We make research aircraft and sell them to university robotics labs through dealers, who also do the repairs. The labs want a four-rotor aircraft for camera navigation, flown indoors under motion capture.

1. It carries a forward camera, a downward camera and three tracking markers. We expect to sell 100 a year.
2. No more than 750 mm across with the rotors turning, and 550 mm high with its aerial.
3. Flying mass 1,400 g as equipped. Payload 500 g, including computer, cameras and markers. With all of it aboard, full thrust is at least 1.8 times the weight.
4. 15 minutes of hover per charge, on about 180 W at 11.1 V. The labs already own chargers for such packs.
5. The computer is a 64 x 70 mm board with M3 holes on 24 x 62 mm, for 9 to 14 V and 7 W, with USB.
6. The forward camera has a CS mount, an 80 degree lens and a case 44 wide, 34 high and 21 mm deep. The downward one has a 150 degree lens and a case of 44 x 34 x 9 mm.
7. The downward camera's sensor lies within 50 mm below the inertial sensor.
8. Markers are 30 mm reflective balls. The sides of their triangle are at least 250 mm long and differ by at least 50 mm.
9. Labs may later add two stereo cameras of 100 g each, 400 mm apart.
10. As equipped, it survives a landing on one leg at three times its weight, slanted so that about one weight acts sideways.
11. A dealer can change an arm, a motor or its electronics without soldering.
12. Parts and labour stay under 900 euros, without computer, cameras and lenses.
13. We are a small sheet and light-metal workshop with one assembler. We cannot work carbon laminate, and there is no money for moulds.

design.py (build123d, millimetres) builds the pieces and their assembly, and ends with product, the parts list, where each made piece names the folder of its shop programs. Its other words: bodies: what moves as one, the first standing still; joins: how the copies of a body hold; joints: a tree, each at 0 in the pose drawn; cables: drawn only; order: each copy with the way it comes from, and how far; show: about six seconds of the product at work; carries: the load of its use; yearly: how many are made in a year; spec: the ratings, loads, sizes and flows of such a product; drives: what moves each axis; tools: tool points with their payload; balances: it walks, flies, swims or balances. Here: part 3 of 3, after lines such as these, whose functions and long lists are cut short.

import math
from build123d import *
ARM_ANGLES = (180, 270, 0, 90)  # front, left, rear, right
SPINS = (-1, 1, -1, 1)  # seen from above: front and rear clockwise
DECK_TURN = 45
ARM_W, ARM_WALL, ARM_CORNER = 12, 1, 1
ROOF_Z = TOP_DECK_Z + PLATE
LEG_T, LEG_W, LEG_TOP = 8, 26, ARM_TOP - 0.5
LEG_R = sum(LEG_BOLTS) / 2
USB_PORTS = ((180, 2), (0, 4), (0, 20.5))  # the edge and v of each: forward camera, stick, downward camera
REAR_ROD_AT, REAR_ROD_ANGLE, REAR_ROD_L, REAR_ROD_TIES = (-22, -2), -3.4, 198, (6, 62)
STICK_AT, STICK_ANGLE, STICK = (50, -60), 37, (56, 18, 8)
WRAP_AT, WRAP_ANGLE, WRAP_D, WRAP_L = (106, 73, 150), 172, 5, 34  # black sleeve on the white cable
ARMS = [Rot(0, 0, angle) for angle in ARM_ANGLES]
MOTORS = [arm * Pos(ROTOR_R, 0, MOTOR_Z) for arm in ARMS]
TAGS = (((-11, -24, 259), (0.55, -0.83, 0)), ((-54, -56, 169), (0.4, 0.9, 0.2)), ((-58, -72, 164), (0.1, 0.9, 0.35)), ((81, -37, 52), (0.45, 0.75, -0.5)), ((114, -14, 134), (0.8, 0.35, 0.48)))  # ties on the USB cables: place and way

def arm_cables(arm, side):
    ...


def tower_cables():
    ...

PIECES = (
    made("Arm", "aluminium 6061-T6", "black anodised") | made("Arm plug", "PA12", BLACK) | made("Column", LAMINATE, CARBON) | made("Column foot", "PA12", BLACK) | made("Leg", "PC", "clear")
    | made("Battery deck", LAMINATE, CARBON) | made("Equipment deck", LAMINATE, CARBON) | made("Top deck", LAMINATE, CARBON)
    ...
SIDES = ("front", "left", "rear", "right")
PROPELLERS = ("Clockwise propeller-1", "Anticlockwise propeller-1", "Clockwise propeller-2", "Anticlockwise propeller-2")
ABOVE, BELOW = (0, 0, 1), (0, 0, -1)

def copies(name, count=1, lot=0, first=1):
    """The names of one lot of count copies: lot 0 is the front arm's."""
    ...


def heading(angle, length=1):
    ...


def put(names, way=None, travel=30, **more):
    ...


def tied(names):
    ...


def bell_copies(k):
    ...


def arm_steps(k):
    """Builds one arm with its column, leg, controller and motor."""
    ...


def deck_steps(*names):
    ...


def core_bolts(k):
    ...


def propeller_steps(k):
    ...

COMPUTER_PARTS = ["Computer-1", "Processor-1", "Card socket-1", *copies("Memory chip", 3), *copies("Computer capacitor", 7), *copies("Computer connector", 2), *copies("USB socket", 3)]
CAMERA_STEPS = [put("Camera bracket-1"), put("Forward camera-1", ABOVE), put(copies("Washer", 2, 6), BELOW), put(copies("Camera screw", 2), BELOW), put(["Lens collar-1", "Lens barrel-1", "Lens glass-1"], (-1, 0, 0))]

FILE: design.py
# The power board's leads are soldered in on the bench, and all that is wired later is plugged; plugs, socket and ferrite come on their cables
# The front arm stands in a vise, motor down, so that each deck's weight seats it in its lap, and a slotted comb steadies the decks until the second column is home
# The core bolts go straight up through the lower decks into press nuts, and are tightened when all four arms are in
ORDER = [
    arm_steps(0), put("@front arm"), *deck_steps("lower core", "power bay"), core_bolts(0),
    *deck_steps("battery bay"), put("Equipment deck-1", (1, 0, 0), 130), *deck_steps("computer bay", "roof"),
    *[step for k in (1, 3, 2) for step in (arm_steps(k), put(f"@{SIDES[k]} arm", heading(ARM_ANGLES[k]), 60), core_bolts(k))],
    *[put(f"Feed plug-{k + 1}", path=[heading(angle + 180, 7), [0, 0, 20]]) for k, angle in enumerate(ARM_ANGLES)],
    put("Autopilot-1", path=[[0, 0, -0.5], heading(DECK_TURN + 90, 100)]), put(copies("Board screw", 4, 2), BELOW, 80),
    {"group": "camera", "steps": CAMERA_STEPS}, put("@camera", ABOVE, 50), put(copies("Washer", 2, 5), ABOVE, 50), put(copies("Bracket bolt", 2), ABOVE, 50),
    *[put(f"Lock nut-{13 + k}", path=[[0, 0, -7], [0, side * 60, 0]]) for k, side in enumerate((-1, 1))],
    put("Boom-1", (0, -1, 0), 280), put(copies("Frame bolt", 2, 4), (1, 0, 0), 25), put(copies("Lock nut", 2, 7), (-1, 0, 0), 8),
    put("Top rod-1", ABOVE), put("Rear rod-1", path=[[0, 0, 4], heading(REAR_ROD_ANGLE, 100)]), put(copies("Rod saddle", 2, 1), BELOW), put("Side rod-1", BELOW),
    tied(copies("Rear rod tie", 2)), tied("Side rod tie-1"), tied("Outer rod tie-1"),
    put("Marker ball-1", ABOVE), put("Marker ball-2", heading(REAR_ROD_ANGLE)), put("Marker ball-3", (0, -1, 0)),
    put("Film aerial-1", (0, 1, 0), 10),
    {"group": "stick", "steps": [put(["USB stick-1", "Stick shell-1"]), put("Extension socket-1", heading(STICK_ANGLE), 20)]}, put("@stick", ABOVE), tied("Stick tie-1"),
    *[put(f"USB plug-{k + 1}", heading(DECK_TURN + edge)) for k, (edge, _) in enumerate(USB_PORTS)],
    put("Camera plug-1", path=[[7, 0, 0], [0, 0, 30]]), put("Camera plug-2", (0, -1, 0), 20), put("Ferrite sleeve-1", BELOW), put("Cable wrap-1", heading(WRAP_ANGLE + 180)), tied(copies("Cable tag", len(TAGS))), tied("Column tie-1"),
    put("Battery-1", heading(DECK_TURN + 180), 150), tied(copies("Battery strap", 2)), put("Balance plug-1", heading(DECK_TURN + 180)),
    *[step for k in range(4) for step in propeller_steps(k)],
    put("Battery plug-1", heading(DECK_TURN + 180)),
]


def arm_joins(k):
    n = k + 1
    return [[f"Arm plug-{n}", f"Arm-{n}", "glue"], [f"Column foot-{n}", f"Column-{n}", "glue"], *[[nut, "Upper core plate-1", "press"] for nut in copies("Press nut", 2, k)],
            [f"Controller seat-{n}", f"Motor controller-{n}", "glue"], [f"Controller sleeve-{n}", f"Motor controller-{n}", "clamp"],
            *[[f"{kind} socket-{n}", other, how] for kind in ("Feed", "Phase") for other, how in ((f"Motor controller-{n}", "solder"), (f"{kind} plug-{n}", "press"))]]


def ties(name, *held):
    return [[name, other, "tie"] for other in held]


def rotor_copies(k):
    return [*bell_copies(k), PROPELLERS[k], f"Propeller washer-{k + 1}", f"Propeller nut-{k + 1}"]


# Every screw and plain nut that has no nylon insert goes in with thread locker, which is no join here
JOINS = [
    *[join for k in range(4) for join in arm_joins(k)],
    *[join for tie_no, arm_no in enumerate((1, 2, 3, 4, 2, 3, 4), 1) for join in ties(f"Controller tie-{tie_no}", f"Arm-{arm_no}", f"Controller sleeve-{arm_no}")],
    *ties("Side rod tie-1", "Arm-2", "Controller sleeve-2", "Side rod-1"), *ties("Outer rod tie-1", "Arm-2", "Side rod-1"),
    *[[saddle, other, "glue"] for lot, held in enumerate((("Top deck-1", "Rear rod-1"), ("Arm-2", "Side rod-1"))) for saddle in copies("Rod saddle", 2, lot) for other in held],
    *[join for name in copies("Rear rod tie", 2) for join in ties(name, "Top deck-1", "Rear rod-1")], *ties("Stick tie-1", "Lower core plate-1", "USB stick-1"), *ties("Column tie-1", "Column-2"),
    *[join for name in copies("Battery strap", 2) for join in ties(name, "Battery deck-1", "Battery-1")], ["Front band-1", "Arm-1", "clamp"],  # the straps close by hook and loop
    ["Battery pad-1", "Battery deck-1", "glue"], ["Camera cushion-1", "Camera cradle-1", "glue"], ["Heat sink-1", "Processor-1", "glue"], ["Receiver-1", "Top deck-1", "glue"], ["Film aerial-1", "Column-3", "glue"],  # self-adhesive
    ["Top rod-1", "Camera bracket-1", "glue"], *[[f"Marker ball-{k}", f"{rod} rod-1", "glue"] for k, rod in enumerate(("Top", "Rear", "Side"), 1)],
    *[[clamp, "Boom-1", "clamp"] for clamp in copies("Boom clamp", 2)], ["Battery socket-1", "Power board-1", "solder"], *[[part, "Computer-1", "solder"] for part in COMPUTER_PARTS[1:]],
    # Plugs are held by their sockets' contact springs and pull out by hand
    ["Battery plug-1", "Battery socket-1", "press"], ["Extension socket-1", "Stick shell-1", "press"], ["Camera plug-1", "Forward camera-1", "press"], ["Camera plug-2", "Downward camera-1", "press"],
    *[[f"USB plug-{k}", f"USB socket-{k}", "press"] for k in (1, 2, 3)],
    ["Lens barrel-1", "Lens collar-1", "glue"], ["Lens glass-1", "Lens barrel-1", "glue"], ["Fisheye glass-1", "Fisheye lens-1", "glue"],  # each lens is sold in one piece, screwed together by its maker
]


def run(*turns):
    """The rotors' angles after so many turns, each in its own sense."""
    return {f"{side} rotor": 360 * spin * count for side, spin, count in zip(SIDES, SPINS, turns)}


product = {
    "name": "Research quadrotor with two cameras and tracking markers",
    "yearly": 100,
    "pieces": PIECES,
    "bodies": {"frame": ["Lower core plate-1"], **{f"{side} rotor": rotor_copies(k) for k, side in enumerate(SIDES)}},
    "joins": JOINS,
    "joints": [{"name": f"{side} rotor", "type": "hinge", "on": "frame", "moves": f"{side} rotor", "at": [round(c, 2) for c in motor.position], "axis": [0, 0, 1]} for side, motor in zip(SIDES, MOTORS)],
    "drives": [{"joint": f"{side} rotor", "by": [f"Stator stack-{k}", f"Flux ring-{k}"], "rated": 0.1, "peak": 0.15, "speed": 45600, "brake": False} for k, side in enumerate(SIDES, 1)],
    "tools": [{"on": "Top deck-1", "at": [0, 0, ROOF_Z], "payload_kg": 0.5}],
    "carries": [{"on": ["Top deck-1"], "newtons": 15}],  # that payload in a landing at 3 g
    "balances": True,
    # Rails:
    #   11.1 V, 16 A in hover and 60 A at peak: battery, two 12 AWG leads, XT60 plug (the final isolation; there is no stop button), power board
    #   11.1 V, 14.5 A at peak to each motor controller (fuses F3 to F6, 20 A): a red and a black 16 AWG wire along its arm, XT30 plug
    #   11.1 V, 1.1 A to the computer (fuse F1, 2 A, and a regulator that lets no more than 12 V through; red lead); it gives 5 V on USB to the cameras and the stick, and 3.3 V to the wireless card
    #   11.1 V, 0.15 A to the autopilot (fuse F2, 1 A; grey lead with the motor bus); it makes 5 V for the receiver and 3.3 V for itself
    #   A suppressor clamps the battery's rail from 14.4 V, at 21.5 V at most; all that lies on that rail bears 25 V or more
    # Motors: each has its controller's three half bridges and three black 18 AWG leads, MR30 plug; no brake, no encoder: the controller reads the idle phase
    # Motor bus: autopilot, grey lead, power board, a blue two-wire lead to each controller, JST SH plug under the XT30
    # Sensors: gyroscopes, accelerometers, compass and barometer lie on the autopilot, which reports to the computer by the serial lead; each camera has its USB cable
    # Stopping: stick command or link loss, from the receiver by its three-wire lead to the autopilot, whose buzzer warns of a low battery
    # Each lead of several cores is one line here, without its small plug; wires lie flat on the power board, and their bare ends, bent down into its holes, are left out
    "cables": [*[c for arm, spin in zip(ARMS, SPINS) for c in arm_cables(arm, -spin)], *tower_cables()],
    "order": ORDER,
    "show": [{"move": run(1, 1, 1, 1), "seconds": 1}, {"move": run(5, 5, 5, 5), "seconds": 1.2, "steady": True}, {"move": run(7, 8, 9, 8), "seconds": 1, "steady": True},
             {"move": run(10, 12, 12, 10), "seconds": 1, "steady": True}, {"move": run(14, 14, 16, 12), "seconds": 1, "steady": True}, {"move": run(15, 15, 17, 13), "seconds": 1}],
    "spec": {"grams": 1400, "volts": 11.1, "watts": 180, "run_hours": 0.25,
             "loads": [{"on": f"Motor mount-{k}", "newtons": 9, "way": [0, 0, 1]} for k in range(1, 5)]
             + [{"on": "Leg-3", "newtons": 47, "way": [0, 0.32, 0.95], "at": [LEG_R, -(ARM_W + LEG_T) / 2, 0]}]},
}
